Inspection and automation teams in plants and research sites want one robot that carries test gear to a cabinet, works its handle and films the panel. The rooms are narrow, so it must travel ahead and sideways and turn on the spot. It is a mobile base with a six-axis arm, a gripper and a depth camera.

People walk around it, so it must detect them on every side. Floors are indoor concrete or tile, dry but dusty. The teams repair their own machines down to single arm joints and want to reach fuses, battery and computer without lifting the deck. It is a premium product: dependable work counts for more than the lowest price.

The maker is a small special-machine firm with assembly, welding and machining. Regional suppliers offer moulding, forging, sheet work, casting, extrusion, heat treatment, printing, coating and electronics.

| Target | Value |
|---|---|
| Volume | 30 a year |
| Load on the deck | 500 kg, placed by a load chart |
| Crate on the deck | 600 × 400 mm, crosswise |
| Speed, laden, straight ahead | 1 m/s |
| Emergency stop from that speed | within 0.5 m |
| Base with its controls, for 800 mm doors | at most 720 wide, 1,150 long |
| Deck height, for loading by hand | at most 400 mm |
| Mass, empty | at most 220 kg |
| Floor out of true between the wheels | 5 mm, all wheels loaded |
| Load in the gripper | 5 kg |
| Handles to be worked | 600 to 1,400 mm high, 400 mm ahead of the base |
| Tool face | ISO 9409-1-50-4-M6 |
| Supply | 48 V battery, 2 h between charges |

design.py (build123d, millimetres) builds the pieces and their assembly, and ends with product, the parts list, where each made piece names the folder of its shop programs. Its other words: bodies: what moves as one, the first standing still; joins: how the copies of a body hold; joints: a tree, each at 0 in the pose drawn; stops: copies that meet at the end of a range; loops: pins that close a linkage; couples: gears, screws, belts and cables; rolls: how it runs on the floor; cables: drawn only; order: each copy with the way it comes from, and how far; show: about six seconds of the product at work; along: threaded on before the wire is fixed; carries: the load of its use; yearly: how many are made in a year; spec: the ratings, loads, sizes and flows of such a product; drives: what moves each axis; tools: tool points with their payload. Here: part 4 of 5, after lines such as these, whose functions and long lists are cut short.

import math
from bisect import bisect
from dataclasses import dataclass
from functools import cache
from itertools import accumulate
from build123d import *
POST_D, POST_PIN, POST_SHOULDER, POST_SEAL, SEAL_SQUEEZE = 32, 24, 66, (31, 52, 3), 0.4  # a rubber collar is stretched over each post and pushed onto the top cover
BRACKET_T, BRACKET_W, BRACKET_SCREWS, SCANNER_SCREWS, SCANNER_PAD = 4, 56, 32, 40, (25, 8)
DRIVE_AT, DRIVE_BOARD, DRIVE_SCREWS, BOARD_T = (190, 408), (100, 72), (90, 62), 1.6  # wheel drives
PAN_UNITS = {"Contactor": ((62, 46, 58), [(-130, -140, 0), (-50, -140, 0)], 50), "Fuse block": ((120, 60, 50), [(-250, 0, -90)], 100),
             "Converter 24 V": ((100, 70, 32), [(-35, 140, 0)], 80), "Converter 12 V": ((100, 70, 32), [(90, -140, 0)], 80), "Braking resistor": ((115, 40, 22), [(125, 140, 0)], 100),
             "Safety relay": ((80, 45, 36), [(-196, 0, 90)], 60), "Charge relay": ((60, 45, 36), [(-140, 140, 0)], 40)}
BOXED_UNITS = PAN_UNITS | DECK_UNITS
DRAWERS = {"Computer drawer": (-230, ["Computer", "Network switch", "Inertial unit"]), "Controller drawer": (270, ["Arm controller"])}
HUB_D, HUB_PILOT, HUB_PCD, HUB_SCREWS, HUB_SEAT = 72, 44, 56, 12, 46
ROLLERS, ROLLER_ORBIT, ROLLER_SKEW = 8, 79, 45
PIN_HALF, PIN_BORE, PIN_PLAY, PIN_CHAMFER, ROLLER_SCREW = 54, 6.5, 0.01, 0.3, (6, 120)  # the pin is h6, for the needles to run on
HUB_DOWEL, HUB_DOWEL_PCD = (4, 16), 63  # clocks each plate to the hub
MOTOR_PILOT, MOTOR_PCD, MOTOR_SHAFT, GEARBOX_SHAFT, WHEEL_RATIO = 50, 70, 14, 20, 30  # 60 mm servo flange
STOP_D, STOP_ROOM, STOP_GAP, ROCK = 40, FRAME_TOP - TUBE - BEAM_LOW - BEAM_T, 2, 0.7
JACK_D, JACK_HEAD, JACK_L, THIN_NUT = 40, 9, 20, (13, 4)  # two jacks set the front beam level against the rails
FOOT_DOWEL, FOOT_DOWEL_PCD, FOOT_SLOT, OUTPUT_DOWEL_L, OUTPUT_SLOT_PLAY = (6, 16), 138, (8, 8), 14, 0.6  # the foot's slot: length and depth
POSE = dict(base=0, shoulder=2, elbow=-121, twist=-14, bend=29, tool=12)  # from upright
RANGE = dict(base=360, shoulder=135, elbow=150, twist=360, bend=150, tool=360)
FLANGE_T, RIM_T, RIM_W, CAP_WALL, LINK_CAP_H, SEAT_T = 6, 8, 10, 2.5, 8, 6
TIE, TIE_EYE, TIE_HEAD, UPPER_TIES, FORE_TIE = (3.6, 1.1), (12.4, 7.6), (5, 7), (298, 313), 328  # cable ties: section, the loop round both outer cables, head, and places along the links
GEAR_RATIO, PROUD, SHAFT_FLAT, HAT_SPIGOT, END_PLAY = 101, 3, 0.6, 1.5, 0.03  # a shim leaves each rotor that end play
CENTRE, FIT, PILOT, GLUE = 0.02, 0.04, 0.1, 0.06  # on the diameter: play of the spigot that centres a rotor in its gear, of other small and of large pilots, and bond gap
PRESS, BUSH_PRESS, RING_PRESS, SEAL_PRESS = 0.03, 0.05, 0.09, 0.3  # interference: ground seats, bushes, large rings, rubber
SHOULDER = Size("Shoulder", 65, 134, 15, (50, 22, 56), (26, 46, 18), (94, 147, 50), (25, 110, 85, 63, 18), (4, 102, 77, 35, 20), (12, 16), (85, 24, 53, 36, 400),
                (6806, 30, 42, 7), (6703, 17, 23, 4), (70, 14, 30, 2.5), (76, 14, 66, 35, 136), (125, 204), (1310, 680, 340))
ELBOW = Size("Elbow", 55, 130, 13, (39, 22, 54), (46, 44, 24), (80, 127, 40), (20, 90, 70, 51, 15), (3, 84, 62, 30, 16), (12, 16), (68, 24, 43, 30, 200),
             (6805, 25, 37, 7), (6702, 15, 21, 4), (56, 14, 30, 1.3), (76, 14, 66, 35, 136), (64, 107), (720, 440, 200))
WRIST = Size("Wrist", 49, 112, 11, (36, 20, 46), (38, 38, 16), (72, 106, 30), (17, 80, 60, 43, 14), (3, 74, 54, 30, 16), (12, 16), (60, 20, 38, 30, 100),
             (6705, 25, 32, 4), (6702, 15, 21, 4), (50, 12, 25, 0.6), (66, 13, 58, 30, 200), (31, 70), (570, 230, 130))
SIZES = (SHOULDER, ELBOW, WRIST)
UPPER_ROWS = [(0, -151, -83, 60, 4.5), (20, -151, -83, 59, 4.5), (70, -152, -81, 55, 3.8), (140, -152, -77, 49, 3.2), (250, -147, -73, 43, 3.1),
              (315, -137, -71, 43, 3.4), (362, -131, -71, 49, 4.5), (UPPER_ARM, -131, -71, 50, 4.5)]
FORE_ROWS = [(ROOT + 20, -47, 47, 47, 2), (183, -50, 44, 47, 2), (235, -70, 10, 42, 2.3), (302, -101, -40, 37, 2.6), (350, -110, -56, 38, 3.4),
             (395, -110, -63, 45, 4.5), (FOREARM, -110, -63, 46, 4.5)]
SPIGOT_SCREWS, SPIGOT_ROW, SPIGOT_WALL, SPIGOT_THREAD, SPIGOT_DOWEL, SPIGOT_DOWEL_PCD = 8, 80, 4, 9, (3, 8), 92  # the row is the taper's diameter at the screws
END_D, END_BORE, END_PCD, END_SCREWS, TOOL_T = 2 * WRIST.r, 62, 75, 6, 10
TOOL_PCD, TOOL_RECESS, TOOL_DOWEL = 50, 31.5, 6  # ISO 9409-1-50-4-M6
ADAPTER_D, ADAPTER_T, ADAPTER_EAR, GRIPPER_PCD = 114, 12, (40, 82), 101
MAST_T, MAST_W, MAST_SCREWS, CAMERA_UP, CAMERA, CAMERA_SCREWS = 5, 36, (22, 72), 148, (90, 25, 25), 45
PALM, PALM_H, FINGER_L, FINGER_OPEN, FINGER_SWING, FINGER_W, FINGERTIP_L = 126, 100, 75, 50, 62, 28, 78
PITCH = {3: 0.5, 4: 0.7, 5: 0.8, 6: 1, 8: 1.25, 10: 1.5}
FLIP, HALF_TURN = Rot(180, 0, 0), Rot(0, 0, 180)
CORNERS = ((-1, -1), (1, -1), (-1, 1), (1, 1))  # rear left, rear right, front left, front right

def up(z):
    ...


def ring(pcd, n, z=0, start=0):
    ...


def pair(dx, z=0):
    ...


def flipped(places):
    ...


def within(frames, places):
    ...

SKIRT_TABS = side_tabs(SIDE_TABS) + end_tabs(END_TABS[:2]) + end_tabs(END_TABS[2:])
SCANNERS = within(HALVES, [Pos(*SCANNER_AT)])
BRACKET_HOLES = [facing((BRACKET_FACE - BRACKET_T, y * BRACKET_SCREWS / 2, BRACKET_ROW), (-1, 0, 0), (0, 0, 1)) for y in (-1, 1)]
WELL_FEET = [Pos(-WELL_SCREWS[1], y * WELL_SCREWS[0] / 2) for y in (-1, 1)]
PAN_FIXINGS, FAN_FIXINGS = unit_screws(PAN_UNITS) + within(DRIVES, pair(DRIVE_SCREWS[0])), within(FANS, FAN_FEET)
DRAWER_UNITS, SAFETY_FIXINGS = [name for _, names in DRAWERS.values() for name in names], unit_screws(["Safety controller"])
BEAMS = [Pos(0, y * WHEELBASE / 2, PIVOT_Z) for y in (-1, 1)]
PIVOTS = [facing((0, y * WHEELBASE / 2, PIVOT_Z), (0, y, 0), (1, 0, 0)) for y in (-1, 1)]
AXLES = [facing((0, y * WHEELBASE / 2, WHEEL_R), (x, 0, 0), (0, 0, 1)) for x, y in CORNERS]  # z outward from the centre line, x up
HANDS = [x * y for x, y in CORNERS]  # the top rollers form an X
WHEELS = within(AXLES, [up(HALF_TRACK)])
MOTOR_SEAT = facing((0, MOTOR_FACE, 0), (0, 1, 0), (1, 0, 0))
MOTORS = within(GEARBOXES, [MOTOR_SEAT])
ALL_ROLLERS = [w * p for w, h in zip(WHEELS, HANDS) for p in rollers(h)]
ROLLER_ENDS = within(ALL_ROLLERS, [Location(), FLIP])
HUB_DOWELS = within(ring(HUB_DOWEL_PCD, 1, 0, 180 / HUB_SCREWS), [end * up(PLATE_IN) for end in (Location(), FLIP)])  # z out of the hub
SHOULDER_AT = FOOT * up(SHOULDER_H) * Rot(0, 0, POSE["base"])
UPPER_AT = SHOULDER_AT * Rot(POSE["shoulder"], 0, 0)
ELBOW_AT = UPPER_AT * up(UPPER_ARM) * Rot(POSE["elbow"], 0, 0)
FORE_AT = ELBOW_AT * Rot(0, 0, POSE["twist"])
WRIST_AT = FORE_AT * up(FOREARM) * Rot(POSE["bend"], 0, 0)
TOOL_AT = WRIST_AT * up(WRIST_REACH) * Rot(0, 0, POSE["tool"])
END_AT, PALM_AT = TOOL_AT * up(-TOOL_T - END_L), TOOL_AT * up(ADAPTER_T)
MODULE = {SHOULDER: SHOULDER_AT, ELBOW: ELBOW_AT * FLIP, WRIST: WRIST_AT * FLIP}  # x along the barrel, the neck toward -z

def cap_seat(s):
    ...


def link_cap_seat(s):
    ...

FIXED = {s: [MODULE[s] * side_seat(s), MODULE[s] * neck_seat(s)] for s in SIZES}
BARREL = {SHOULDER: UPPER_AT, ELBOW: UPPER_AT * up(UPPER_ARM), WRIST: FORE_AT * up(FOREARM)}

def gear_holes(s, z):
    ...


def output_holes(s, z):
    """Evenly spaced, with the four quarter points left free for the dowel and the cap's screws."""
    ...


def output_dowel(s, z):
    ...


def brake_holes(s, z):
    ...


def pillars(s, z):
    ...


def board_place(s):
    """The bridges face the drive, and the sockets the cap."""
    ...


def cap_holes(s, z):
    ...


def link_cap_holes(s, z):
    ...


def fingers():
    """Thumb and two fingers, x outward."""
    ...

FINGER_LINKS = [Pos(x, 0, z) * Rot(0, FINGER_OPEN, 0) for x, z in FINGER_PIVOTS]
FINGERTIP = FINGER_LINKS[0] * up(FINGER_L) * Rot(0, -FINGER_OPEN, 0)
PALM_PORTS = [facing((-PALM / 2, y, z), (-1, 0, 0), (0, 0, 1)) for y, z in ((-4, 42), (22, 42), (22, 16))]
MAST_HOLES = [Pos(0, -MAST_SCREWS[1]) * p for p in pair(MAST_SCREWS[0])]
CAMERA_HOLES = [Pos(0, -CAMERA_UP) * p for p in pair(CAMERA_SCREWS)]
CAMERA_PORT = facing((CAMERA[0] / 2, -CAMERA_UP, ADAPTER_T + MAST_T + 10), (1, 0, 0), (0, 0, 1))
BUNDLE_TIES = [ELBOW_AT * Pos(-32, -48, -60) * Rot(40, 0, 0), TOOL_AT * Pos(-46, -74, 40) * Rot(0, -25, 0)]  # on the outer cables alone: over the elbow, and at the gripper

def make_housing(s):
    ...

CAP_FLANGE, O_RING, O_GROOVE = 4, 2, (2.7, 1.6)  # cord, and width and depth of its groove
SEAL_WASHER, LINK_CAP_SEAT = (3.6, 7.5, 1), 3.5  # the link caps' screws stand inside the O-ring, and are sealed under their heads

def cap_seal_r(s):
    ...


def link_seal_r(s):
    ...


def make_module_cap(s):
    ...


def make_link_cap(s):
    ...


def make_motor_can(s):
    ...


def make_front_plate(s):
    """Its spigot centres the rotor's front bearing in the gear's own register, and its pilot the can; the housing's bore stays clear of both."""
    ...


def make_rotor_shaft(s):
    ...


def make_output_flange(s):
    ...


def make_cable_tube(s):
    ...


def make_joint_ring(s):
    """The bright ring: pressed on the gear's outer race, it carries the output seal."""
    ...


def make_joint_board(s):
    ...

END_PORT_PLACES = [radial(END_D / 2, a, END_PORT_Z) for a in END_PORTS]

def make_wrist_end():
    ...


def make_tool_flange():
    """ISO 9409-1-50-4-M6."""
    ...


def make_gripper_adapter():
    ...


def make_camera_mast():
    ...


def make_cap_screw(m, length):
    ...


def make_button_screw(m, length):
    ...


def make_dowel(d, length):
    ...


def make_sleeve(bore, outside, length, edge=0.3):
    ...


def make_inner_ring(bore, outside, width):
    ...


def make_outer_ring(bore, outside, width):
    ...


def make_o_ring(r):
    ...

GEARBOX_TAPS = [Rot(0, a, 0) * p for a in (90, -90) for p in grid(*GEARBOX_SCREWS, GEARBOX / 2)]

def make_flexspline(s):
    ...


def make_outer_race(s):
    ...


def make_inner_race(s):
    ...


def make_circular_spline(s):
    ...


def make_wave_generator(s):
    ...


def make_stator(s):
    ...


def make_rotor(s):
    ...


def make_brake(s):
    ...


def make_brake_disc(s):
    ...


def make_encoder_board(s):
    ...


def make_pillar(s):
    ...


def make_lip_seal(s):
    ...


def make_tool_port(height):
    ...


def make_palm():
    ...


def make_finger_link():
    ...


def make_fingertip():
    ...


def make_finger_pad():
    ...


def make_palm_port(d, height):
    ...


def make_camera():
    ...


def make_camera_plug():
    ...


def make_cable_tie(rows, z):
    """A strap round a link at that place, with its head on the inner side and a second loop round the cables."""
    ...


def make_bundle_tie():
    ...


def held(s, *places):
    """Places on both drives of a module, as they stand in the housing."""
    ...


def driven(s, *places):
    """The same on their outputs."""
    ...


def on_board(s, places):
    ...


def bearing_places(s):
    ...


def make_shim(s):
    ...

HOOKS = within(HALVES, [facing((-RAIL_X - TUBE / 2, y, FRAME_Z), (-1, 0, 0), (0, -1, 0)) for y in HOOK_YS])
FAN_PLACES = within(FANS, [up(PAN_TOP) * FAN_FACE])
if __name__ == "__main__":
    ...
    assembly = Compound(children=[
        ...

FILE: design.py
        *[p * make_sleeve(3.2, 5.5, 6, 0.1) for p in held(SHOULDER, *brake_holes(SHOULDER, SHOULDER.brake_end))],  # Shoulder spacer
        *[p * make_encoder_board(SHOULDER) for p in held(SHOULDER)],  # Shoulder encoder
        *[p * make_cap_screw(3, SHOULDER.brake[2]) for p in held(SHOULDER, *brake_holes(SHOULDER, SHOULDER.reader + BOARD_T))],  # Shoulder brake screw
        *[p * make_joint_ring(SHOULDER) for p in held(SHOULDER)],  # Shoulder joint ring
        *[p * make_lip_seal(SHOULDER) for p in held(SHOULDER)],  # Shoulder lip seal
        *[p * make_pillar(SHOULDER) for p in on_board(SHOULDER, pillars(SHOULDER, SHOULDER.back))],  # Shoulder pillar
        board_place(SHOULDER) * make_joint_board(SHOULDER),  # Shoulder drive board-1
        *[p * make_button_screw(3, 8) for p in on_board(SHOULDER, pillars(SHOULDER, SHOULDER.board_z + BOARD_T))],  # Shoulder board screw
        MODULE[SHOULDER] * cap_seat(SHOULDER) * make_module_cap(SHOULDER),  # Shoulder cap-1
        MODULE[SHOULDER] * cap_seat(SHOULDER) * up(O_GROOVE[1] / 2) * make_o_ring(cap_seal_r(SHOULDER)),  # Shoulder cap seal-1
        *[MODULE[SHOULDER] * cap_seat(SHOULDER) * p * make_cap_screw(3, 8) for p in cap_holes(SHOULDER, CAP_FLANGE)],  # Shoulder cap screw
        BARREL[SHOULDER] * link_cap_seat(SHOULDER) * make_link_cap(SHOULDER),  # Shoulder link cap-1
        BARREL[SHOULDER] * link_cap_seat(SHOULDER) * up(O_GROOVE[1] / 2) * make_o_ring(link_seal_r(SHOULDER)),  # Shoulder link cap seal-1
        *[BARREL[SHOULDER] * link_cap_seat(SHOULDER) * p * make_sleeve(*SEAL_WASHER, 0.1) for p in link_cap_holes(SHOULDER, LINK_CAP_SEAT)],  # Shoulder sealing washer
        *[BARREL[SHOULDER] * link_cap_seat(SHOULDER) * p * make_cap_screw(3, 10) for p in link_cap_holes(SHOULDER, LINK_CAP_SEAT + SEAL_WASHER[2])],  # Shoulder link cap screw
        MODULE[ELBOW] * make_housing(ELBOW),  # Elbow housing-1
        *[p * make_motor_can(ELBOW) for p in held(ELBOW)],  # Elbow motor can
        *[p * make_stator(ELBOW) for p in held(ELBOW)],  # Elbow stator
        *[p * make_rotor(ELBOW) for p in held(ELBOW)],  # Elbow rotor
        *[p * make_rotor_shaft(ELBOW) for p in held(ELBOW)],  # Elbow rotor shaft
        *[p * make_outer_ring(*ELBOW.guide[1:]) for p in held(ELBOW, up(ELBOW.tip - ELBOW.guide[3]))],  # Elbow guide bearing outer
        *[p * make_inner_ring(*ELBOW.guide[1:]) for p in driven(ELBOW, up(ELBOW.tip - ELBOW.guide[3]))],  # Elbow guide bearing inner
        *[p * make_outer_ring(*ELBOW.bearing[1:]) for p in held(ELBOW, *bearing_places(ELBOW))],  # Elbow bearing outer
        *[p * make_inner_ring(*ELBOW.bearing[1:]) for p in held(ELBOW, *bearing_places(ELBOW))],  # Elbow bearing inner
        *[p * make_shim(ELBOW) for p in held(ELBOW, up(ELBOW.lip - 1 + END_PLAY))],  # Elbow shim
        *[p * make_front_plate(ELBOW) for p in held(ELBOW)],  # Elbow front plate
        *[p * make_wave_generator(ELBOW) for p in held(ELBOW)],  # Elbow wave generator
        *[p * make_flexspline(ELBOW) for p in held(ELBOW)],  # Elbow flexspline
        *[p * make_outer_race(ELBOW) for p in held(ELBOW)],  # Elbow outer race
        *[p * make_inner_race(ELBOW) for p in driven(ELBOW)],  # Elbow inner race
        *[p * make_circular_spline(ELBOW) for p in driven(ELBOW)],  # Elbow circular spline
        *[p * make_cap_screw(ELBOW.screw, ELBOW.bolts[3]) for p in held(ELBOW, *flipped(gear_holes(ELBOW, -PROUD)))],  # Elbow gear screw
        *[p * make_output_flange(ELBOW) for p in driven(ELBOW)],  # Elbow output flange
        *[p * make_dowel(ELBOW.screw, OUTPUT_DOWEL_L) for p in driven(ELBOW, *output_dowel(ELBOW, -ELBOW.ring_w - 9))],  # Elbow dowel
        *[p * make_cap_screw(ELBOW.screw, ELBOW.bolts[4]) for p in driven(ELBOW, *flipped(output_holes(ELBOW, -ELBOW.ring_w - FLANGE_T - ELBOW.web)))],  # Elbow output screw
        *[p * make_cable_tube(ELBOW) for p in driven(ELBOW)],  # Elbow cable tube
        *[p * make_brake(ELBOW) for p in held(ELBOW)],  # Elbow brake
        *[p * make_brake_disc(ELBOW) for p in held(ELBOW)],  # Elbow brake disc
        *[p * make_sleeve(ELBOW.end_d + PRESS + GLUE, ELBOW.bearing[1] + 5, 4.5) for p in held(ELBOW, up(ELBOW.brake_end + 0.5))],  # Elbow motor encoder ring
        *[p * make_sleeve(ELBOW.tube[0] + GLUE, ELBOW.bearing[1] - 2, 2) for p in driven(ELBOW, up(ELBOW.reader - 3))],  # Elbow output encoder ring
        *[p * make_sleeve(3.2, 5.5, 6, 0.1) for p in held(ELBOW, *brake_holes(ELBOW, ELBOW.brake_end))],  # Elbow spacer
        *[p * make_encoder_board(ELBOW) for p in held(ELBOW)],  # Elbow encoder
        *[p * make_cap_screw(3, ELBOW.brake[2]) for p in held(ELBOW, *brake_holes(ELBOW, ELBOW.reader + BOARD_T))],  # Elbow brake screw
        *[p * make_joint_ring(ELBOW) for p in held(ELBOW)],  # Elbow joint ring
        *[p * make_lip_seal(ELBOW) for p in held(ELBOW)],  # Elbow lip seal
        *[p * make_pillar(ELBOW) for p in on_board(ELBOW, pillars(ELBOW, ELBOW.back))],  # Elbow pillar
        board_place(ELBOW) * make_joint_board(SHOULDER),  # Elbow drive board-1
        *[p * make_button_screw(3, 8) for p in on_board(ELBOW, pillars(ELBOW, ELBOW.board_z + BOARD_T))],  # Elbow board screw
        MODULE[ELBOW] * cap_seat(ELBOW) * make_module_cap(ELBOW),  # Elbow cap-1
        MODULE[ELBOW] * cap_seat(ELBOW) * up(O_GROOVE[1] / 2) * make_o_ring(cap_seal_r(ELBOW)),  # Elbow cap seal-1
        *[MODULE[ELBOW] * cap_seat(ELBOW) * p * make_cap_screw(3, 8) for p in cap_holes(ELBOW, CAP_FLANGE)],  # Elbow cap screw
        BARREL[ELBOW] * link_cap_seat(ELBOW) * make_link_cap(ELBOW),  # Elbow link cap-1
        BARREL[ELBOW] * link_cap_seat(ELBOW) * up(O_GROOVE[1] / 2) * make_o_ring(link_seal_r(ELBOW)),  # Elbow link cap seal-1

        *[BARREL[ELBOW] * link_cap_seat(ELBOW) * p * make_sleeve(*SEAL_WASHER, 0.1) for p in link_cap_holes(ELBOW, LINK_CAP_SEAT)],  # Elbow sealing washer
        *[BARREL[ELBOW] * link_cap_seat(ELBOW) * p * make_cap_screw(3, 10) for p in link_cap_holes(ELBOW, LINK_CAP_SEAT + SEAL_WASHER[2])],  # Elbow link cap screw
        MODULE[WRIST] * make_housing(WRIST),  # Wrist housing-1
        *[p * make_motor_can(WRIST) for p in held(WRIST)],  # Wrist motor can
        *[p * make_stator(WRIST) for p in held(WRIST)],  # Wrist stator
        *[p * make_rotor(WRIST) for p in held(WRIST)],  # Wrist rotor
        *[p * make_rotor_shaft(WRIST) for p in held(WRIST)],  # Wrist rotor shaft
        *[p * make_outer_ring(*WRIST.guide[1:]) for p in held(WRIST, up(WRIST.tip - WRIST.guide[3]))],  # Wrist guide bearing outer
        *[p * make_inner_ring(*WRIST.guide[1:]) for p in driven(WRIST, up(WRIST.tip - WRIST.guide[3]))],  # Wrist guide bearing inner
        *[p * make_outer_ring(*WRIST.bearing[1:]) for p in held(WRIST, *bearing_places(WRIST))],  # Wrist bearing outer
        *[p * make_inner_ring(*WRIST.bearing[1:]) for p in held(WRIST, *bearing_places(WRIST))],  # Wrist bearing inner
        *[p * make_shim(WRIST) for p in held(WRIST, up(WRIST.lip - 1 + END_PLAY))],  # Wrist shim
        *[p * make_front_plate(WRIST) for p in held(WRIST)],  # Wrist front plate
        *[p * make_wave_generator(WRIST) for p in held(WRIST)],  # Wrist wave generator
        *[p * make_flexspline(WRIST) for p in held(WRIST)],  # Wrist flexspline
        *[p * make_outer_race(WRIST) for p in held(WRIST)],  # Wrist outer race
        *[p * make_inner_race(WRIST) for p in driven(WRIST)],  # Wrist inner race
        *[p * make_circular_spline(WRIST) for p in driven(WRIST)],  # Wrist circular spline
        *[p * make_cap_screw(WRIST.screw, WRIST.bolts[3]) for p in held(WRIST, *flipped(gear_holes(WRIST, -PROUD)))],  # Wrist gear screw
        *[p * make_output_flange(WRIST) for p in driven(WRIST)],  # Wrist output flange
        *[p * make_dowel(WRIST.screw, OUTPUT_DOWEL_L) for p in driven(WRIST, *output_dowel(WRIST, -WRIST.ring_w - 9))],  # Wrist dowel
        *[p * make_cap_screw(WRIST.screw, WRIST.bolts[4]) for p in driven(WRIST, *flipped(output_holes(WRIST, -WRIST.ring_w - FLANGE_T - WRIST.web)))],  # Wrist output screw
        *[p * make_cable_tube(WRIST) for p in driven(WRIST)],  # Wrist cable tube
        *[p * make_brake(WRIST) for p in held(WRIST)],  # Wrist brake
        *[p * make_brake_disc(WRIST) for p in held(WRIST)],  # Wrist brake disc
        *[p * make_sleeve(WRIST.end_d + PRESS + GLUE, WRIST.bearing[1] + 5, 4.5) for p in held(WRIST, up(WRIST.brake_end + 0.5))],  # Wrist motor encoder ring
        *[p * make_sleeve(WRIST.tube[0] + GLUE, WRIST.bearing[1] - 2, 2) for p in driven(WRIST, up(WRIST.reader - 3))],  # Wrist output encoder ring
        *[p * make_sleeve(3.2, 5.5, 6, 0.1) for p in held(WRIST, *brake_holes(WRIST, WRIST.brake_end))],  # Wrist spacer
        *[p * make_encoder_board(WRIST) for p in held(WRIST)],  # Wrist encoder
        *[p * make_cap_screw(3, WRIST.brake[2]) for p in held(WRIST, *brake_holes(WRIST, WRIST.reader + BOARD_T))],  # Wrist brake screw
        *[p * make_joint_ring(WRIST) for p in held(WRIST)],  # Wrist joint ring
        *[p * make_lip_seal(WRIST) for p in held(WRIST)],  # Wrist lip seal
        *[p * make_pillar(WRIST) for p in on_board(WRIST, pillars(WRIST, WRIST.back))],  # Wrist pillar
        board_place(WRIST) * make_joint_board(WRIST),  # Wrist drive board-1
        *[p * make_button_screw(3, 8) for p in on_board(WRIST, pillars(WRIST, WRIST.board_z + BOARD_T))],  # Wrist board screw
        MODULE[WRIST] * cap_seat(WRIST) * make_module_cap(WRIST),  # Wrist cap-1
        MODULE[WRIST] * cap_seat(WRIST) * up(O_GROOVE[1] / 2) * make_o_ring(cap_seal_r(WRIST)),  # Wrist cap seal-1
        *[MODULE[WRIST] * cap_seat(WRIST) * p * make_cap_screw(3, 8) for p in cap_holes(WRIST, CAP_FLANGE)],  # Wrist cap screw
        BARREL[WRIST] * link_cap_seat(WRIST) * make_link_cap(WRIST),  # Wrist link cap-1
        BARREL[WRIST] * link_cap_seat(WRIST) * up(O_GROOVE[1] / 2) * make_o_ring(link_seal_r(WRIST)),  # Wrist link cap seal-1
        *[BARREL[WRIST] * link_cap_seat(WRIST) * p * make_sleeve(*SEAL_WASHER, 0.1) for p in link_cap_holes(WRIST, LINK_CAP_SEAT)],  # Wrist sealing washer
        *[BARREL[WRIST] * link_cap_seat(WRIST) * p * make_cap_screw(3, 10) for p in link_cap_holes(WRIST, LINK_CAP_SEAT + SEAL_WASHER[2])],  # Wrist link cap screw
        UPPER_AT * make_cable_tie(UPPER_ROWS, UPPER_TIES[0]),  # Lower cable tie-1
        UPPER_AT * make_cable_tie(UPPER_ROWS, UPPER_TIES[1]),  # Upper cable tie-1
        FORE_AT * make_cable_tie(FORE_ROWS, FORE_TIE),  # Forearm cable tie-1
        END_AT * make_wrist_end(),  # Wrist end-1
        END_AT * END_PORT_PLACES[0] * make_tool_port(6),  # Tool socket-1
        *[END_AT * p * make_tool_port(2) for p in END_PORT_PLACES[1:]],  # Teach button
        TOOL_AT * make_tool_flange(),  # Tool flange-1
        *[TOOL_AT * p * make_cap_screw(4, 12) for p in ring(END_PCD, END_SCREWS, -5, 45)],  # Tool flange screw
        TOOL_AT * Pos(TOOL_PCD / 2, 0, -6) * make_dowel(TOOL_DOWEL, 14),  # Tool dowel-1
        TOOL_AT * make_gripper_adapter(),  # Gripper adapter-1
        *[TOOL_AT * p * make_cap_screw(6, 16) for p in ring(TOOL_PCD, 4, ADAPTER_T - 7, 45)],  # Adapter screw
        PALM_AT * make_palm(),  # Gripper palm-1
        PALM_AT * PALM_PORTS[0] * make_palm_port(10, 2),  # Gripper lamp-1
        *[PALM_AT * p * make_palm_port(16, 12) for p in PALM_PORTS[1:]],  # Gripper socket
        *[f * FINGER_LINKS[1] * make_finger_link() for f in fingers()],  # Finger link
        *[f * FINGER_LINKS[0] * make_finger_link() for f in fingers()],  # Finger bar
        *[f * FINGERTIP * make_fingertip() for f in fingers()],  # Fingertip
        *[f * FINGERTIP * make_finger_pad() for f in fingers()],  # Finger pad
        *[TOOL_AT * p * make_cap_screw(5, 20) for p in flipped(ring(GRIPPER_PCD, 4, 0, 45))],  # Gripper screw
        TOOL_AT * up(ADAPTER_T) * make_camera_mast(),  # Camera mast-1
        *[TOOL_AT * up(ADAPTER_T + MAST_T) * p * make_cap_screw(4, 12) for p in MAST_HOLES],  # Mast screw
        TOOL_AT * Pos(0, -CAMERA_UP, ADAPTER_T + MAST_T) * make_camera(),  # Depth camera-1
        *[TOOL_AT * up(ADAPTER_T) * p * FLIP * make_button_screw(3, 8) for p in CAMERA_HOLES],  # Camera screw
        TOOL_AT * CAMERA_PORT * make_camera_plug(),  # Camera plug-1
        BUNDLE_TIES[0] * make_bundle_tie(),  # Elbow bundle tie-1
        BUNDLE_TIES[1] * make_bundle_tie(),  # Gripper bundle tie-1
    ])


# ---------------------------------------------------------------- product: pieces
def nth(name, k, n=1):
    """The k-th set of n copies of a piece."""
    return [f"{name}-{k * n + i + 1}" for i in range(n)]


def first(name, n):
    return nth(name, 0, n)


def point(place, *local):
    return [round(v, 3) for v in (place * Pos(*local or (0, 0, 0))).position]


def way(place, sign=1, local=(0, 0, 1)):
    return [round(sign * v, 6) for v in (place * Pos(*local)).position - place.position]


def threads(places, m, depth, male=False, pitch=None):
    return [{"male": male, "d": m, "pitch": pitch or PITCH[m], "from": point(p), "to": point(p, 0, 0, -depth)} for p in places]


def made(name, material, finish, folder=None):
    return {name: {"folder": folder or name.lower().replace(" ", "_"), "material": material, "finish": finish}}


def bought(name, what, finish=None, grams=None, **more):
    return {name: {"bought": what, **({"finish": finish} if finish else {}), **({"grams": grams} if grams else {}), **more}}


STEEL, ALLOY, SHEET, CAST = "mild steel S235", "aluminium 6061-T6", "aluminium 5052-H32", "aluminium A356"
WHITE, BLACK, FRAME_PAINT, WHEEL_GREY, BRIGHT = "#f4f3f0 paint", "#0e0f12 paint", "#2a2c30 paint", "#9a9e9d paint", "aluminium"
DARK = "#141519 plastic"
PANEL_THREAD = threads([Location()], 22, 14, male=True, pitch=1)
PORT_THREAD = threads([Location()], 8, 11, male=True, pitch=1)
GRIPPER = "three-finger servo gripper 24 V, 2.3 kg at most, a motor and worm of 5 N m in each finger, rubber pads"
DEPTH_CAMERA = "colour and depth camera, USB 5 V, with the locking plug of its active 8 m lead, power cores 0.5 mm2"
WHEEL_GEARBOX = "right-angle planetary gearbox, size 90, 30:1, 60 N m, with input clamp collar"
WHEEL_MOTOR = "servo motor 48 V 400 W, 60 flange, with 48 V spring brake 1.3 N m and 4096-count SPI encoder"
COUPLING = "jaw coupling 55, clamp hubs with keyways, 60 N m"
TIES = {"Lower cable tie": "Upper arm", "Upper cable tie": "Upper arm", "Forearm cable tie": "Forearm"}
BUNDLES = {"Elbow bundle tie": ("elbow module", DARK), "Gripper bundle tie": ("tool", "white plastic")}
ARM_CONNECTOR = "hybrid connector 48 V 20 A with six signal contacts, keyed, with latching hood"
UNITS = {"Contactor": ("DC contactor 48 V 100 A, coil 24 V", 220), "Fuse block": ("fuse block 48 V with busbars, isolator, precharge and ten fuse holders, 80 A", 450),
         "Converter 24 V": ("DC converter 48 V to 24 V 240 W", 480), "Converter 12 V": ("DC converter 48 V to 12 V 150 W", 420), "Braking resistor": ("braking resistor 5 ohm 200 W with chopper", 260),
         "Computer": ("fanless computer 12 V 65 W", 1400), "Network switch": ("Ethernet switch 24 V with WLAN radio, 2.4 and 5 GHz, two antenna ports", 300),
         "Safety controller": ("two-channel safety controller 24 V, with safe timers and scanner field switching", 350),
         "Inertial unit": ("inertial measurement unit, USB", 40), "Arm controller": ("arm controller 48 V 20 A, CAN master, with separate logic supply", 1200),
         "Safety relay": ("two-channel safety relay, coils 24 V, force-guided contacts 60 V DC 3 A in two groups, with terminal block", 220), "Charge relay": ("DC relay 60 V 30 A, coil 24 V", 120)}
# Every screw goes in with medium threadlocker
SCREWS = {"Jack nut": "ISO4035 M8", "Hook screw": "ISO7380 M3x6", "Fan bracket screw": "ISO7380 M4x8",
          "Beam screw": "ISO4762 M8x40", "Motor screw": "ISO4762 M5x16", "Hub screw": "ISO4762 M5x80", "End screw": "ISO10642 M10x30",
          "Bracket screw": "ISO7380 M5x10", "Drive board screw": "ISO7380 M3x8", "Fan screw": "ISO7380 M4x30", "Bar screw": "ISO4762 M5x16", "Socket plate screw": "ISO7380 M3x6",
          "Deck screw": "ISO10642 M4x16", "Lashing screw": "ISO7380 M6x12", "Post screw": "ISO10642 M10x25", "Pedestal screw": "ISO4762 M8x35", "Foot screw": "ISO4762 M8x30", "Arm socket screw": "ISO4762 M3x10",
          "Forearm screw": "ISO4762 M4x10", "Tool flange screw": "ISO4762 M4x12", "Adapter screw": "ISO4762 M6x16", "Gripper screw": "ISO4762 M5x20", "Mast screw": "ISO4762 M4x12",
          "Camera screw": "ISO7380 M3x8", "Clinch nut": "CLINCH M3", "Foot dowel": "ISO2338 {}x{}".format(*FOOT_DOWEL), "Tool dowel": "ISO2338 6x14", "Forearm dowel": "ISO2338 {}x{}".format(*SPIGOT_DOWEL),
          "Roller screw": "ISO4762 M{}x{}".format(*ROLLER_SCREW), "Hub dowel": "ISO2338 {}x{}".format(*HUB_DOWEL), "Well nut": "CLINCH M4", "Unit screw": "ISO10642 M4x10", "Drawer screw": "ISO7380 M4x8",
          **{f"{cover} screw": "ISO7380 M4x10" for cover in ("Scanner", "Pan", "Well", "Top cover", "Skirt", "Tray", "Rim", "Safety controller")}}


def module_pieces(s):
    n, (gear_g, motor_g, brake_g) = s.name, s.grams
    gear = f"strain wave gear unit, hat type with crossed roller bearing, size {s.gear[0]}, 101:1"
    motor, brake = f"frameless servo motor {s.motor[0]} mm, 48 V {s.motor[4]} W", f"spring-applied brake {s.brake[0]} mm, 48 V, {s.brake[3]} N m"
    bearing, guide = ("BEARING {} 2RS {}x{}x{}".format(*sizes) for sizes in (s.bearing, s.guide))  # their seals keep the gear's grease from brake and encoders
    return [
        made(f"{n} housing", CAST, WHITE), made(f"{n} cap", "PA12", DARK), made(f"{n} link cap", "PA12", DARK), made(f"{n} joint ring", ALLOY, "chrome"),
        *(made(f"{n} {part}", ALLOY, BRIGHT) for part in ("motor can", "front plate", "output flange")), made(f"{n} cable tube", "stainless steel 304", "steel"),
        made(f"{n} rotor shaft", "alloy steel 42CrMo4", "steel"), made(f"{n} drive board", "FR4", "green plastic", "wrist_drive_board" if s is WRIST else "joint_drive_board"),
        *(bought(f"{n} {part}", gear, "steel", round(share * gear_g)) for part, share in (("wave generator", 0.12), ("flexspline", 0.13), ("outer race", 0.37), ("inner race", 0.24))),
        bought(f"{n} circular spline", gear, "steel", round(0.14 * gear_g), threads=threads(output_holes(s, -PROUD - 1), s.screw, s.ring_w - PROUD - 1)),
        bought(f"{n} stator", motor, "copper", round(0.78 * motor_g)), bought(f"{n} rotor", motor, "blackened steel", round(0.22 * motor_g)),
        bought(f"{n} brake", brake, "blackened steel", round(0.85 * brake_g)), bought(f"{n} brake disc", brake, "steel", round(0.15 * brake_g)),
        bought(f"{n} bearing outer", bearing), bought(f"{n} bearing inner", bearing),
        bought(f"{n} guide bearing outer", guide), bought(f"{n} guide bearing inner", guide),
        bought(f"{n} shim", f"bearing shim ring {s.bearing[2]}, in steps of 0.02", "steel", s.bearing[2] / 20),
        bought(f"{n} sealing washer", "bonded sealing washer {} x {} x {}".format(*SEAL_WASHER), "blackened steel", 0.2),
        bought(f"{n} encoder", f"dual absolute magnetic encoder reader {s.encoder_d} mm, 17 bit, multi-turn, SPI, 3.3 V", "green plastic", 10),
        bought(f"{n} motor encoder ring", f"magnetic encoder ring, bore {s.end_d}", "blackened steel", 8),
        bought(f"{n} output encoder ring", f"magnetic encoder ring, bore {s.tube[0]}", "blackened steel", s.tube[0] / 7),
        bought(f"{n} spacer", "spacer 3.2 x 5.5 x 6", "brass", 1), bought(f"{n} lip seal", f"rotary lip seal {s.spline_d} x {s.spline_d + 12} x {s.screw}", "black rubber", 6, material="rubber NBR"),
        bought(f"{n} pillar", f"hexagon pillar M3 x {s.board[3]}, male-female", "brass", 6, threads=threads([Location()], 3, s.stud - 1, male=True) + threads([up(s.board[3])], 3, 8)),
        bought(f"{n} cap seal", f"ORING {2 * cap_seal_r(s) - O_RING:g}x{O_RING}"), bought(f"{n} link cap seal", f"ORING {2 * link_seal_r(s) - O_RING:g}x{O_RING}"),
        bought(f"{n} gear screw", f"ISO4762 M{s.screw}x{s.bolts[3]}"), bought(f"{n} output screw", f"ISO4762 M{s.screw}x{s.bolts[4]}"), bought(f"{n} dowel", f"ISO2338 {s.screw}x{OUTPUT_DOWEL_L}"),
        bought(f"{n} brake screw", f"ISO4762 M3x{s.brake[2]}"), bought(f"{n} board screw", "ISO7380 M3x8"),
        bought(f"{n} cap screw", "ISO4762 M3x8", "blackened steel"), bought(f"{n} link cap screw", "ISO4762 M3x10", "blackened steel"),
    ]


PIECES = [
    *(made(n, STEEL, FRAME_PAINT) for n in ("Rail", "Deck rail", "Cross tube", "Outrigger", "Skirt tab", "Deck tab", "Hanger", "Post", "Battery rail", "Scanner pad", "Pedestal seat")),
    *(made(n, STEEL, "zinc steel") for n in ("Battery bar", "Scanner bracket", "Fan bracket", "End washer")), made("Cable hook", "PA12", DARK),
    *(made(n, SHEET, WHITE) for n in ("Belly pan", "Top cover", "End skirt", "Side skirt", "Battery door")),
    *(made(n, SHEET, BLACK) for n in ("Rear rim", "Front rim", "Deck tray")), *(made(n, SHEET, BRIGHT) for n in ("Wheel well", *DRAWERS)), made("Socket plate", SHEET, "#74777c paint"), made("Deck plate", ALLOY, "#4b5561 paint"),
    *(made(n, ALLOY, BRIGHT) for n in ("Axle beam", "Bearing block", "Heat plate", "Wheel hub", "Roller core", "Pedestal", "Tool flange", "Camera mast")),
    *(made(f"{side} plate {hand}", ALLOY, WHEEL_GREY) for side in ("Outer", "Inner") for hand in "AB"),
    made("Roller tread", "TPU", "#2b2a26 rubber"),
    made("Axle", "steel C45", "steel"), made("Roller pin", "bearing steel 100Cr6", "steel"), made("Pivot pin", "alloy steel 42CrMo4", "steel"), made("Scanner bezel", "PA12", DARK),
    made("Wheel drive board", "FR4", "green plastic"), made("Foot", ALLOY, WHITE), made("Forearm spigot", ALLOY, WHITE), made("Upper arm", CAST, WHITE), made("Forearm", CAST, WHITE),
    made("Wrist end", ALLOY, "#b4b9bf paint"), made("Gripper adapter", ALLOY, BLACK),
    *(p for s in SIZES for p in module_pieces(s)), *(bought(n, what) for n, what in SCREWS.items()),
    *(bought(n, what, "#3a3d42 paint", grams, threads=threads(flipped(pair(BOXED_UNITS[n][2])), 4, 10)) for n, (what, grams) in UNITS.items()),
    bought("Pivot bush", "flanged bronze bush 20 x 24 x 20", "bronze", 28, material="phosphor bronze"),
    bought("Axle circlip", "circlip DIN 471 30 x 1.5", "blackened steel", 3, material="spring steel", flexible=True),
    bought("Block circlip", "circlip DIN 472 62 x 2", "blackened steel", 11, material="spring steel", flexible=True),
    bought("Bump stop", "polyurethane buffer 40 x 13.5, 90 Shore A, with M8 stud", "black rubber", 35, material="TPU", threads=threads([Location()], 8, 13, male=True)),
    bought("Jack", "levelling foot M8 x 20, steel sole 40", "zinc steel", 60, threads=threads([Location()], 8, JACK_L, male=True)),
    *(bought(f"Axle bearing {r}", "BEARING 6206 2RS 30x62x16", "steel", g) for r, g in (("outer", 130), ("inner", 70))),
    bought("Wheel key", "parallel key DIN 6885 A 8 x 7 x 63", "steel", 27), bought("Coupling key", "parallel key DIN 6885 A 8 x 7 x 16", "steel", 6),
    bought("Axle coupling hub", COUPLING, "steel", 290), bought("Gearbox coupling hub", COUPLING, "steel", 310), bought("Coupling spider", COUPLING, "red plastic", 12),
    bought("Gearbox", WHEEL_GEARBOX, "#3a3d42 paint", 3100, threads=threads(GEARBOX_TAPS, 8, 17) + threads(within([MOTOR_SEAT], ring(MOTOR_PCD, 4, 0, 45)), 5, 11)),
    bought("Gearbox output", WHEEL_GEARBOX, "steel", 550), bought("Gearbox input", WHEEL_GEARBOX, "steel", 200),
    bought("Wheel motor", WHEEL_MOTOR, BLACK, 1400), bought("Wheel motor shaft", WHEEL_MOTOR, "steel", 400),
    bought("Needle bearing", "drawn cup needle roller bearing HK 1216 2RS, 12 x 18 x 16, sealed and greased", "steel", 11),
    bought("Thrust washer", "oil-impregnated sintered bronze thrust washer 12 x 22 x 2", "bronze", 3.5, material="sintered bronze"),
    bought("Thrust race", "hardened thrust washer 12 x 22 x 1", "steel", 2), bought("Post seal", "rubber collar {} x {} x {}".format(*POST_SEAL), "black rubber", 5, material="rubber EPDM"),
    bought("Scanner", "safety laser scanner 24 V 4 W, 270 degrees", DARK, 350, threads=threads(flipped(pair(SCANNER_SCREWS)), 4, 10)),
    bought("Ultrasonic sensor", "ultrasonic range sensor 5 V", "#24262b plastic", 9), bought("Gap pad", "thermal gap pad 1 mm, self-adhesive", "grey rubber", 5, material="silicone"),
    bought("Fan", "fan 80 x 25, 24 V 2 W", DARK, 85), bought("Battery", "lithium iron phosphate battery 48 V 21 Ah with protection, thermistor, CAN and enable input", "#27406b plastic", 14000),
    *(bought(f"{c} button", f"ring-lit push button 22 mm, 24 V, {c.lower()}", f"{tint} plastic", 25, threads=PANEL_THREAD)
      for c, tint in (("Green", "#9be04a"), ("Yellow", "#f2e04a"), ("Amber", "#ffb030"), ("Red", "#ff5a28"))),
    *(bought(n, what, finish, 40, threads=PANEL_THREAD) for n, what, finish in (
        ("Charging socket", "charging socket 58 V 16 A, 22 mm, keyed, with pilot contacts", DARK), ("Key switch", "rotary key switch 22 mm, four positions, 60 V", DARK),
        ("Brake release", "push button 22 mm, two channels, 24 V", DARK), ("Stop button", "emergency stop button 22 mm, two channels, 24 V", "red plastic"),
        ("Antenna", "WLAN puck antenna, 2.4 and 5 GHz, 22 mm stud, SMA", DARK), ("Service socket", "RJ45 panel socket 22 mm, for a pendant or laptop", DARK))),
    bought("Panel nut", "panel nut M22 x 1", "steel", 4, threads=threads([Location()], 22, 4, pitch=1)),
    bought("Grommet", "grommet 32 for 2 mm sheet", "black rubber", 3, material="rubber EPDM"), bought("Deck grommet", "split grommet 32 for 8 mm plate, gripping three cables", "black rubber", 10, material="rubber EPDM"),
    bought("Crate", "Euro container 600 x 400 x 170", "#bcc6cc plastic", 1700, material="PP", prop=True),
    bought("Lashing eye", "steel lashing eye for 25 mm strap, 76 x 20 x 16, for two M6 screws", "zinc steel", 60),
    bought("Arm socket", ARM_CONNECTOR, "#b9bbbe paint", 35), bought("Arm plug", ARM_CONNECTOR, "#b9bbbe paint", 80),
    bought("Tool socket", "panel socket M8 x 1, four poles, 48 V and CAN", "steel", 6, threads=PORT_THREAD), bought("Teach button", "push button M8 x 1, 24 V", DARK, 4, threads=PORT_THREAD),
    bought("Gripper palm", GRIPPER, "#15161f paint", 1650, threads=threads(flipped(ring(GRIPPER_PCD, 4, 0, 45)), 5, 12)), bought("Gripper lamp", GRIPPER, "#6f7dff plastic", 0.3),
    bought("Gripper socket", GRIPPER, "steel", 12), bought("Finger link", GRIPPER, BLACK, 55), bought("Finger bar", GRIPPER, BLACK, 55), bought("Fingertip", GRIPPER, DARK, 95),
    bought("Finger pad", GRIPPER, "black rubber", 4, material="rubber NBR"),
    *(bought(n, "double-loop cable tie 3.6 x 370", DARK, 1.5, material="PA6", flexible=True) for n in TIES),
    *(bought(n, "cable tie 3.6 x 100", finish, 0.3, material="PA6", flexible=True) for n, (_, finish) in BUNDLES.items()),
    bought("Depth camera", DEPTH_CAMERA, "#d5d9dc paint", 72, threads=threads(flipped(pair(CAMERA_SCREWS)), 3, 6)), bought("Camera plug", DEPTH_CAMERA, DARK, 4),
]

# ---------------------------------------------------------------- product: bodies, joints, joins
bodies, joints, joins, couples, loops, drives = {"base": []}, [], [], [], [], []


def carry(body, *sets):
    bodies.setdefault(body, []).extend(c for copies in sets for c in copies)


def hinge(name, on, moves, place, axis=None, **more):
    joints.append({"name": name, "type": "hinge", "on": on, "moves": moves, "at": point(place), "axis": axis or way(place), **more})


def join(how, these, those):
    """Joins in pairs; a single copy is joined to each of the others."""
    joins.extend([a, b, how] for a, b in zip(these, those * len(these) if len(those) == 1 else those))


def plates(k):
    return [f"{side} plate {'A' if HANDS[k] > 0 else 'B'}-{HANDS[:k + 1].count(HANDS[k])}" for side in ("Outer", "Inner")]


def one_each(k, *names):
    return [f"{n}-{k + 1}" for n in names]


WHEEL_NAMES = [f"{'rear' if y < 0 else 'front'} {'left' if x < 0 else 'right'} wheel" for x, y in CORNERS]
carry("base", ["Rail-1"])
carry("rocker", ["Axle beam-1"], first("Pivot bush", 2), first("Bump stop", 2), first("Beam screw", 16))
# Load chart: the centre of 500 kg lies within 60 of the centre line, at most 125 behind the middle and 200 above the deck. The controller holds starts and stops to 0.4 g empty,
# and to 0.1 g and 0.3 m/s sideways laden; all four wheels then stay down. A sideways emergency stop, laden, leans the body onto a buffer for a moment.
hinge("rocker", "base", "rocker", BEAMS[0], [0, 1, 0], range=[-ROCK, ROCK], holds_by="load")  # the floor sets it, through both rear wheels
for k, wheel in enumerate(WHEEL_NAMES):
    beam, motor = "rocker" if k < 2 else "base", f"{wheel} motor"
    carry(beam, one_each(k, "Bearing block", "Gearbox", "Wheel motor"), nth("Axle bearing outer", k, 2), nth("Block circlip", k, 2), nth("Motor screw", k, 4))
    carry(wheel, one_each(k, "Axle", "Axle circlip", "Wheel key", "Coupling key", "Axle coupling hub", "Coupling spider", "Gearbox coupling hub", "Gearbox output", "Wheel hub", "End washer", "End screw"),
          plates(k), nth("Axle bearing inner", k, 2), nth("Hub screw", k, HUB_SCREWS), nth("Hub dowel", k, 2), nth("Roller pin", k, ROLLERS), nth("Roller screw", k, ROLLERS), nth("Thrust race", k, 2 * ROLLERS))
    carry(motor, one_each(k, "Wheel motor shaft", "Gearbox input"))
    hinge(wheel, beam, wheel, WHEELS[k], [-1, 0, 0])
    hinge(motor, beam, motor, MOTORS[k])
    couples.append({"follows": motor, "drive": wheel, "ratio": WHEEL_RATIO, "between": one_each(k, "Gearbox input", "Gearbox output"), "unit": True})
    drives.append({"joint": wheel, "by": one_each(k, "Wheel motor", "Wheel motor shaft"), "rated": 30, "peak": 60, "speed": 570, "brake": True})
    join("press", nth("Axle bearing inner", k, 2) + one_each(k, "Wheel key", "Coupling key"), nth("Axle", k))
    join("press", nth("Axle bearing outer", k, 2), nth("Bearing block", k))
    join("press", nth("Hub dowel", k, 2), nth("Wheel hub", k))
    join("clamp", one_each(k, "Axle coupling hub", "Gearbox coupling hub", "Gearbox input"), one_each(k, "Axle", "Gearbox output", "Wheel motor shaft"))
    for r in range(k * ROLLERS, (k + 1) * ROLLERS):
        carry(f"roller {r + 1}", one_each(r, "Roller core", "Roller tread"), nth("Needle bearing", r, 2), nth("Thrust washer", r, 2))
        hinge(f"roller {r + 1}", wheel, f"roller {r + 1}", ALL_ROLLERS[r])
        join("overmould", nth("Roller tread", r), nth("Roller core", r))
        join("press", nth("Needle bearing", r, 2) + nth("Thrust washer", r, 2), nth("Roller core", r))
        join("glue", nth("Thrust race", r, 2), plates(k))

# Each module: its body, then for the side and the neck joint the joint's name and the body on its output
ARM = {SHOULDER: ("shoulder module", ("shoulder", "upper arm"), ("base", "base")), ELBOW: ("elbow module", ("elbow", "upper arm"), ("twist", "forearm")),
       WRIST: ("wrist module", ("bend", "forearm"), ("tool", "tool"))}
AXES = {"base": ("base", "shoulder module", SHOULDER_AT), "shoulder": ("shoulder module", "upper arm", UPPER_AT * Rot(0, 90, 0)), "elbow": ("upper arm", "elbow module", ELBOW_AT * Rot(0, 90, 0)),
        "twist": ("elbow module", "forearm", FORE_AT), "bend": ("forearm", "wrist module", WRIST_AT * Rot(0, 90, 0)), "tool": ("wrist module", "tool", TOOL_AT)}
for axis, (on, moves, place) in AXES.items():
    hinge(axis, on, moves, place, range=[-RANGE[axis] - POSE[axis], RANGE[axis] - POSE[axis]])


def parts(s, k, *names, n=1):
    return [c for name in names for c in nth(f"{s.name} {name}", k, n)]


# Rated torque is what motor and gear bear all day. The arm's 5 kg count all that its flange carries: gripper and camera, and 2.2 kg in the fingers.
# Stretched level, that asks 119 N m of the shoulder, 59 of the elbow and 16 of the bend. With a full 5 kg in the fingers the bend asks 26 of its 31;
# shoulder and elbow then ask 151 and 81, over rated and under peak, so the controller allows that reach only in passing.
# At rest the brakes take the load over, and each holds 1.6 times these or more. The fingers' rubber pads (friction 0.8) hold 107 N at the thumb's least squeeze of 67 N; 5 kg weigh 49.
for s, (module, *ends) in ARM.items():
    carry(module, parts(s, 0, "housing", "drive board", "cap", "cap seal"), parts(s, 0, "pillar", "board screw", n=3), parts(s, 0, "cap screw", n=4))
    carry(ends[0][1], parts(s, 0, "link cap", "link cap seal"), parts(s, 0, "link cap screw", "sealing washer", n=2))
    for k, (axis, link) in enumerate(ends):
        rotor = f"{axis} rotor"
        carry(module, parts(s, k, "motor can", "stator", "shim", "front plate", "flexspline", "outer race", "brake", "encoder", "joint ring", "lip seal"),
              parts(s, k, "bearing outer", n=2), parts(s, k, "spacer", "brake screw", n=3), parts(s, k, "gear screw", n=s.screws[0]))
        carry(link, parts(s, k, "inner race", "circular spline", "output flange", "dowel", "cable tube", "guide bearing inner", "output encoder ring"), parts(s, k, "output screw", n=s.screws[1]))
        carry(rotor, parts(s, k, "rotor shaft", "rotor", "wave generator", "brake disc", "motor encoder ring", "guide bearing outer"), parts(s, k, "bearing inner", n=2))
        hinge(rotor, module, rotor, FIXED[s][k], way(AXES[axis][2]))
        couples.append({"follows": rotor, "drive": axis, "ratio": GEAR_RATIO if AXES[axis][0] == module else -GEAR_RATIO, "between": parts(s, k, "wave generator", "circular spline"), "unit": True})
        drives.append({"joint": axis, "by": parts(s, k, "stator", "rotor"), "rated": s.torque[0], "peak": s.torque[1], "speed": 90, "brake": True})
        join("glue", parts(s, k, "stator", "rotor", "motor encoder ring", "guide bearing outer", "output encoder ring"), parts(s, k, "motor can", "rotor shaft", "rotor shaft", "rotor shaft", "cable tube"))
        join("press", parts(s, k, "wave generator", "brake disc") + parts(s, k, "bearing inner", n=2), parts(s, k, "rotor shaft"))
        join("press", parts(s, k, "joint ring", "lip seal", "dowel", "cable tube"), parts(s, k, "outer race", "joint ring", "circular spline", "output flange"))

carry("upper arm", ["Upper arm-1"])
carry("forearm", ["Forearm-1", "Forearm spigot-1", "Forearm dowel-1"], first("Forearm screw", SPIGOT_SCREWS))
join("press", ["Forearm dowel-1"], ["Forearm spigot-1"])
carry("tool", one_each(0, "Wrist end", "Tool socket", "Tool flange", "Tool dowel", "Gripper adapter", "Gripper palm", "Gripper lamp", "Camera mast", "Depth camera", "Camera plug"),
      *(first(n, 2) for n in ("Teach button", "Gripper socket", "Mast screw", "Camera screw")), first("Tool flange screw", END_SCREWS), first("Adapter screw", 4), first("Gripper screw", 4))
for tie, link in TIES.items():
    carry(link.lower(), [f"{tie}-1"])
    join("tie", [f"{tie}-1"], [f"{link}-1"])
for tie, (body, _) in BUNDLES.items():
    carry(body, [f"{tie}-1"])
FINGER_NAMES = ("thumb", "upper finger", "lower finger")
for k, (finger, root) in enumerate(zip(FINGER_NAMES, fingers())):
    link, bar, tip, pin = finger, f"{finger} bar", f"{finger} tip", way(root, -1, (0, 1, 0))
    for body, name in ((link, "Finger link"), (bar, "Finger bar"), (tip, "Fingertip"), (tip, "Finger pad")):
        carry(body, nth(name, k))
    hinge(link, "tool", link, root * FINGER_LINKS[1], pin, range=[0, FINGER_SWING])
    hinge(bar, "tool", bar, root * FINGER_LINKS[0], pin)
    hinge(tip, link, tip, root * FINGER_LINKS[1] * up(FINGER_L), pin)
    loops.append({"between": [tip, bar], "at": point(root * FINGERTIP), "axis": pin})
    drives.append({"joint": finger, "by": ["Gripper palm-1", f"Finger link-{k + 1}"], "rated": 5, "peak": 6, "speed": 60, "brake": True})  # its worm locks itself

# Both frames are MIG welded in a jig; the holes for covers, posts and deck are drilled after welding, from the same datum
for rails, cross, outriggers, tabs, ends in ((first("Rail", 2), first("Cross tube", 2), first("Outrigger", 8), first("Skirt tab", 8), nth("Skirt tab", 2, 4)),
                                             (first("Deck rail", 2), nth("Cross tube", 1, 2), nth("Outrigger", 2, 4), first("Deck tab", 4), nth("Deck tab", 1, 4))):
    for rail in rails:
        join("weld", cross, [rail])
    join("weld", outriggers, [r for r in rails for _ in range(len(outriggers) // 2)])
    join("weld", tabs, outriggers)
    join("weld", ends, rails + rails[::-1])
for k in (1, 2):
    join("weld", first("Hanger", 4) + [f"Post-{k}", f"Post-{k + 2}"], [f"Rail-{k}"])
    join("weld", ["Pedestal seat-1", f"Scanner pad-{k}"], [f"Deck rail-{k}", f"Rail-{k}"])
join("weld", ["Skirt tab-3", "Skirt tab-6", "Skirt tab-2", "Skirt tab-7"], ["Battery rail-1"] * 2 + ["Battery rail-2"] * 2)
join("press", first("Pivot bush", 4), ["Axle beam-1"] * 2 + ["Axle beam-2"] * 2)
join("press", first("Clinch nut", 4), ["Side skirt-1"])
join("press", first("Well nut", 8), [well for well in first("Wheel well", 4) for _ in WELL_FEET])
join("press", first("Post seal", 4), first("Post", 4))
join("press", ["Deck grommet-1"], ["Deck plate-1"])
join("press", ["Foot dowel-1", "Tool dowel-1"], ["Pedestal-1", "Tool flange-1"])
join("glue", first("Scanner bezel", 2), ["Top cover-1"])
join("glue", first("Gap pad", 4), first("Heat plate", 4))
join("glue", first("Ultrasonic sensor", 10), ["Rear rim-1"] * 5 + ["Front rim-1"] * 5)
join("rests", ["Crate-1"], ["Deck plate-1"])

# ---------------------------------------------------------------- product: order of assembly
ABOVE, BELOW = [0, 0, 1], [0, 0, -1]


def put(copies, side=None, travel=40):
    return {"put": copies, **({"from": side, "travel": travel} if side else {})}


def each(copies, places, travel=40, sign=1):
    """Copies that go in along the z of their places; those that come the same way share a step."""
    ways = {}
    for c, p in zip(copies, places):
        ways.setdefault(tuple(v + 0 for v in way(p, sign)), []).append(c)
    return [put(cs, list(w), travel) for w, cs in ways.items()]


def sidestep(copies, places, travel, axis):
    """Screws under an overhang: each is brought in from the side, away from that axis, and then driven along its own z."""
    steps = []
    for c, p in zip(copies, places):
        aside = (axis.inverse() * p).position
        steps.append({"put": [c], "path": [way(p, travel), way(axis, 1, (aside.X, aside.Y, 0))]})
    return steps


def group(name, steps, side=None, travel=40):
    """Built aside, then brought in."""
    return [{"group": name, "steps": steps}, put([f"@{name}"], side, travel)]


def frame_steps(rails, cross, outriggers, tabs, ends):
    half = len(outriggers) // 2
    return [put(rails[:1]), put(cross, [1, 0, 0]), put(outriggers[:half], [-1, 0, 0]), put(tabs[:half], [-1, 0, 0]), put(rails[1:], [1, 0, 0]), put(outriggers[half:], [1, 0, 0]),
            put(tabs[half:], [1, 0, 0]), put(ends[:2], [0, -1, 0]), put(ends[2:], [0, 1, 0])]


def axle_steps(k):
    out, back = way(AXLES[k]), way(AXLES[k], -1)
    near, far = ([f"Axle bearing {r}-{2 * k + i}" for r in ("outer", "inner")] for i in (1, 2))
    motor = [put(one_each(k, "Gearbox", "Gearbox output", "Gearbox input")), put(one_each(k, "Wheel motor", "Wheel motor shaft"), way(MOTORS[k])), put(nth("Motor screw", k, 4), way(MOTORS[k]), 160),
             put(nth("Gearbox coupling hub", k), out), put(nth("Coupling spider", k), out)]
    block = [put(nth("Bearing block", k)), put([f"Block circlip-{2 * k + 1}"], back, 25), put([f"Block circlip-{2 * k + 2}"], out, 25), put(far, out), put(nth("Axle", k), out, 90), put(near, back, 50), put(nth("Axle circlip", k), back),
             put(one_each(k, "Wheel key", "Coupling key"), ABOVE, 15), put(nth("Axle coupling hub", k), back)]
    return [*group(f"gearmotor {k + 1}", motor, BELOW), *group(f"axle unit {k + 1}", block, out, 100), put(nth("Beam screw", k, 8), ABOVE, 50)]

def beam_steps(b):
    steps = [put(nth("Axle beam", b)), put([f"Pivot bush-{2 * b + 1}"], [0, -1, 0]), put([f"Pivot bush-{2 * b + 2}"], [0, 1, 0]), *axle_steps(2 * b), *axle_steps(2 * b + 1),
             *([put(first("Jack nut", 2), ABOVE), put(first("Jack", 2), ABOVE)] if b else [put(first("Bump stop", 2), ABOVE)])]
    return [*group(f"axle {b + 1}", steps, BELOW, 200), put(nth("Pivot pin", b), way(PIVOTS[b]), 150), *(put(nth(n, 4 + b), way(PIVOTS[b], -1), 35) for n in ("End washer", "End screw"))]


def wheel_steps(k):
    out, (outer, inner) = way(AXLES[k]), plates(k)
    hub = [put(nth("Wheel hub", k)), *each(nth("Hub dowel", k, 2), within([WHEELS[k]], HUB_DOWELS), 15)]
    steps = [put([inner]), *group(f"hub {k + 1}", hub, out), put([outer], out), put(nth("Hub screw", k, HUB_SCREWS), out, 90)]
    for r in range(k * ROLLERS, (k + 1) * ROLLERS):
        pin, ends, outward = ALL_ROLLERS[r], ROLLER_ENDS[2 * r:2 * r + 2], way(ALL_ROLLERS[r], 1, (1, 0, 0))
        roller = [put(nth("Roller core", r)), put(nth("Roller tread", r), way(pin), 95), *each(nth("Needle bearing", r, 2), ends, 20), *each(nth("Thrust washer", r, 2), ends, 5)]
        steps += [put(nth("Thrust race", r, 2), outward), *group(f"roller {r + 1}", roller, outward, 45), put(nth("Roller pin", r), way(pin), 125), put(nth("Roller screw", r), way(pin), 135)]
    return [*group(WHEEL_NAMES[k], steps, out, 110), put(nth("End washer", k), out), put(nth("End screw", k), out)]


def drive_steps(s, k):
    front, back, name = way(FIXED[s][k], -1), way(FIXED[s][k]), ARM[s][k + 1][0]
    near, far = ([f"{s.name} bearing {r}-{2 * k + i}" for r in ("outer", "inner")] for i in (1, 2))
    rotor = [put(parts(s, k, "rotor shaft")), put(parts(s, k, "rotor"), back, 60), put(near, front), put(far, back)]
    gear = [put(parts(s, k, "circular spline", "inner race", "outer race", "flexspline", "wave generator")), put(parts(s, k, "dowel"), front, 15)]
    output = [put(parts(s, k, "output flange")), put(parts(s, k, "cable tube"), back, 15)]
    drive = [put(parts(s, k, "motor can")), put(parts(s, k, "stator"), front), put(parts(s, k, "shim"), front, 45), *group(f"{name} rotor", rotor, front, 65),
             put(parts(s, k, "front plate"), front), *group(f"{name} gear", gear, front),
             put(parts(s, k, "brake", "brake disc"), back, 25), put(parts(s, k, "motor encoder ring"), back, 10), *group(f"{name} output", output, front, 105),
             put(parts(s, k, "guide bearing outer", "guide bearing inner"), back, 12), put(parts(s, k, "output encoder ring"), back, 10), put(parts(s, k, "spacer", n=3), back, 10), put(parts(s, k, "encoder"), back, 10), put(parts(s, k, "brake screw", n=3), back)]
    return [*group(f"{name} drive", drive, front, 90), put(parts(s, k, "gear screw", n=s.screws[0]), front, 55),
            *group(f"{name} ring", [put(parts(s, k, "joint ring")), put(parts(s, k, "lip seal"), front, 10)], front, 30)]


def module_steps(s):
    back, cap = way(FIXED[s][0]), way(MODULE[s] * cap_seat(s))
    return [put(parts(s, 0, "housing")), *drive_steps(s, 1), *drive_steps(s, 0), put(parts(s, 0, "pillar", n=3), back, 70), put(parts(s, 0, "drive board"), back), put(parts(s, 0, "board screw", n=3), back),
            put(parts(s, 0, "cap seal"), cap, 50), put(parts(s, 0, "cap"), cap, 50), put(parts(s, 0, "cap screw", n=4), cap, 50)]


def barrel_steps(s):
    out = way(FIXED[s][0], -1)
    return [put(parts(s, 0, "output screw", n=s.screws[1]), out, 90), put(parts(s, 0, "link cap seal"), out, 20), put(parts(s, 0, "link cap"), out, 20),
            put(parts(s, 0, "sealing washer", n=2), out, 20), put(parts(s, 0, "link cap screw", n=2), out, 20)]


def unit_copies(units):
    return [c for name, (_, places, _) in units.items() for c in first(name, len(places))]


def well_steps(k):
    return group(f"well {k + 1}", [put(nth("Wheel well", k)), put(nth("Well nut", k, 2), ABOVE, 10)], way(AXLES[k]), 130)


def drawer_steps(name, side):
    units = DRAWERS[name][1]
    screws = [c for unit in units for c in nth("Unit screw", DRAWER_UNITS.index(unit), 2)]
    return group(name.lower(), [put([f"{name}-1"]), put(one_each(0, *units), ABOVE), put(screws, BELOW, 20)], side, 280)


PAN_SCREWS = first("Pan screw", len(SKIRT_TABS) + len(PAN_FIXINGS))
LAMP_BUTTONS, PANEL_DEVICES = one_each(0, "Green button", "Yellow button", "Amber button", "Red button"), one_each(0, "Charging socket", "Key switch", "Brake release")
TOOL_OUT, TOOL_BACK, LEFT, RIGHT = way(TOOL_AT), way(TOOL_AT, -1), [-1, 0, 0], [1, 0, 0]
order = [
    *frame_steps(first("Rail", 2), first("Cross tube", 2), first("Outrigger", 8), first("Skirt tab", 8), nth("Skirt tab", 2, 4)),
    put(first("Hanger", 4), BELOW, 110), put(first("Post", 4), ABOVE), put(first("Battery rail", 2), BELOW), put(["Scanner pad-1"], LEFT), put(["Scanner pad-2"], RIGHT),
    *each(first("Cable hook", len(HOOKS)), HOOKS), *each(first("Hook screw", len(HOOKS)), HOOKS, 20),
    *beam_steps(0), *beam_steps(1),
    *each(first("Scanner bracket", 2), within(SCANNERS, BRACKET_HOLES[:1])), *each(first("Bracket screw", 4), within(SCANNERS, BRACKET_HOLES), 20),
    put(first("Scanner", 2), ABOVE, 70), put(first("Scanner screw", 4), BELOW, 20),
    *group("pan", [put(["Belly pan-1"]), put(unit_copies(PAN_UNITS) + first("Heat plate", 4) + first("Fan bracket", 2) + nth("Skirt tab", 6, 2), ABOVE), put(PAN_SCREWS[12:] + first("Fan bracket screw", 4), BELOW, 20),
                   put(first("Gap pad", 4), ABOVE), put(first("Wheel drive board", 4), ABOVE), put(first("Drive board screw", 16), ABOVE, 20),
                   *each(first("Fan", 2), FAN_PLACES), *each(first("Fan screw", 8), within(FAN_PLACES, [Location()] * 4))], BELOW, 220),
    put(PAN_SCREWS[:12], BELOW, 20), *(step for k in range(4) for step in well_steps(k)), put(first("Well screw", 8), BELOW, 20),
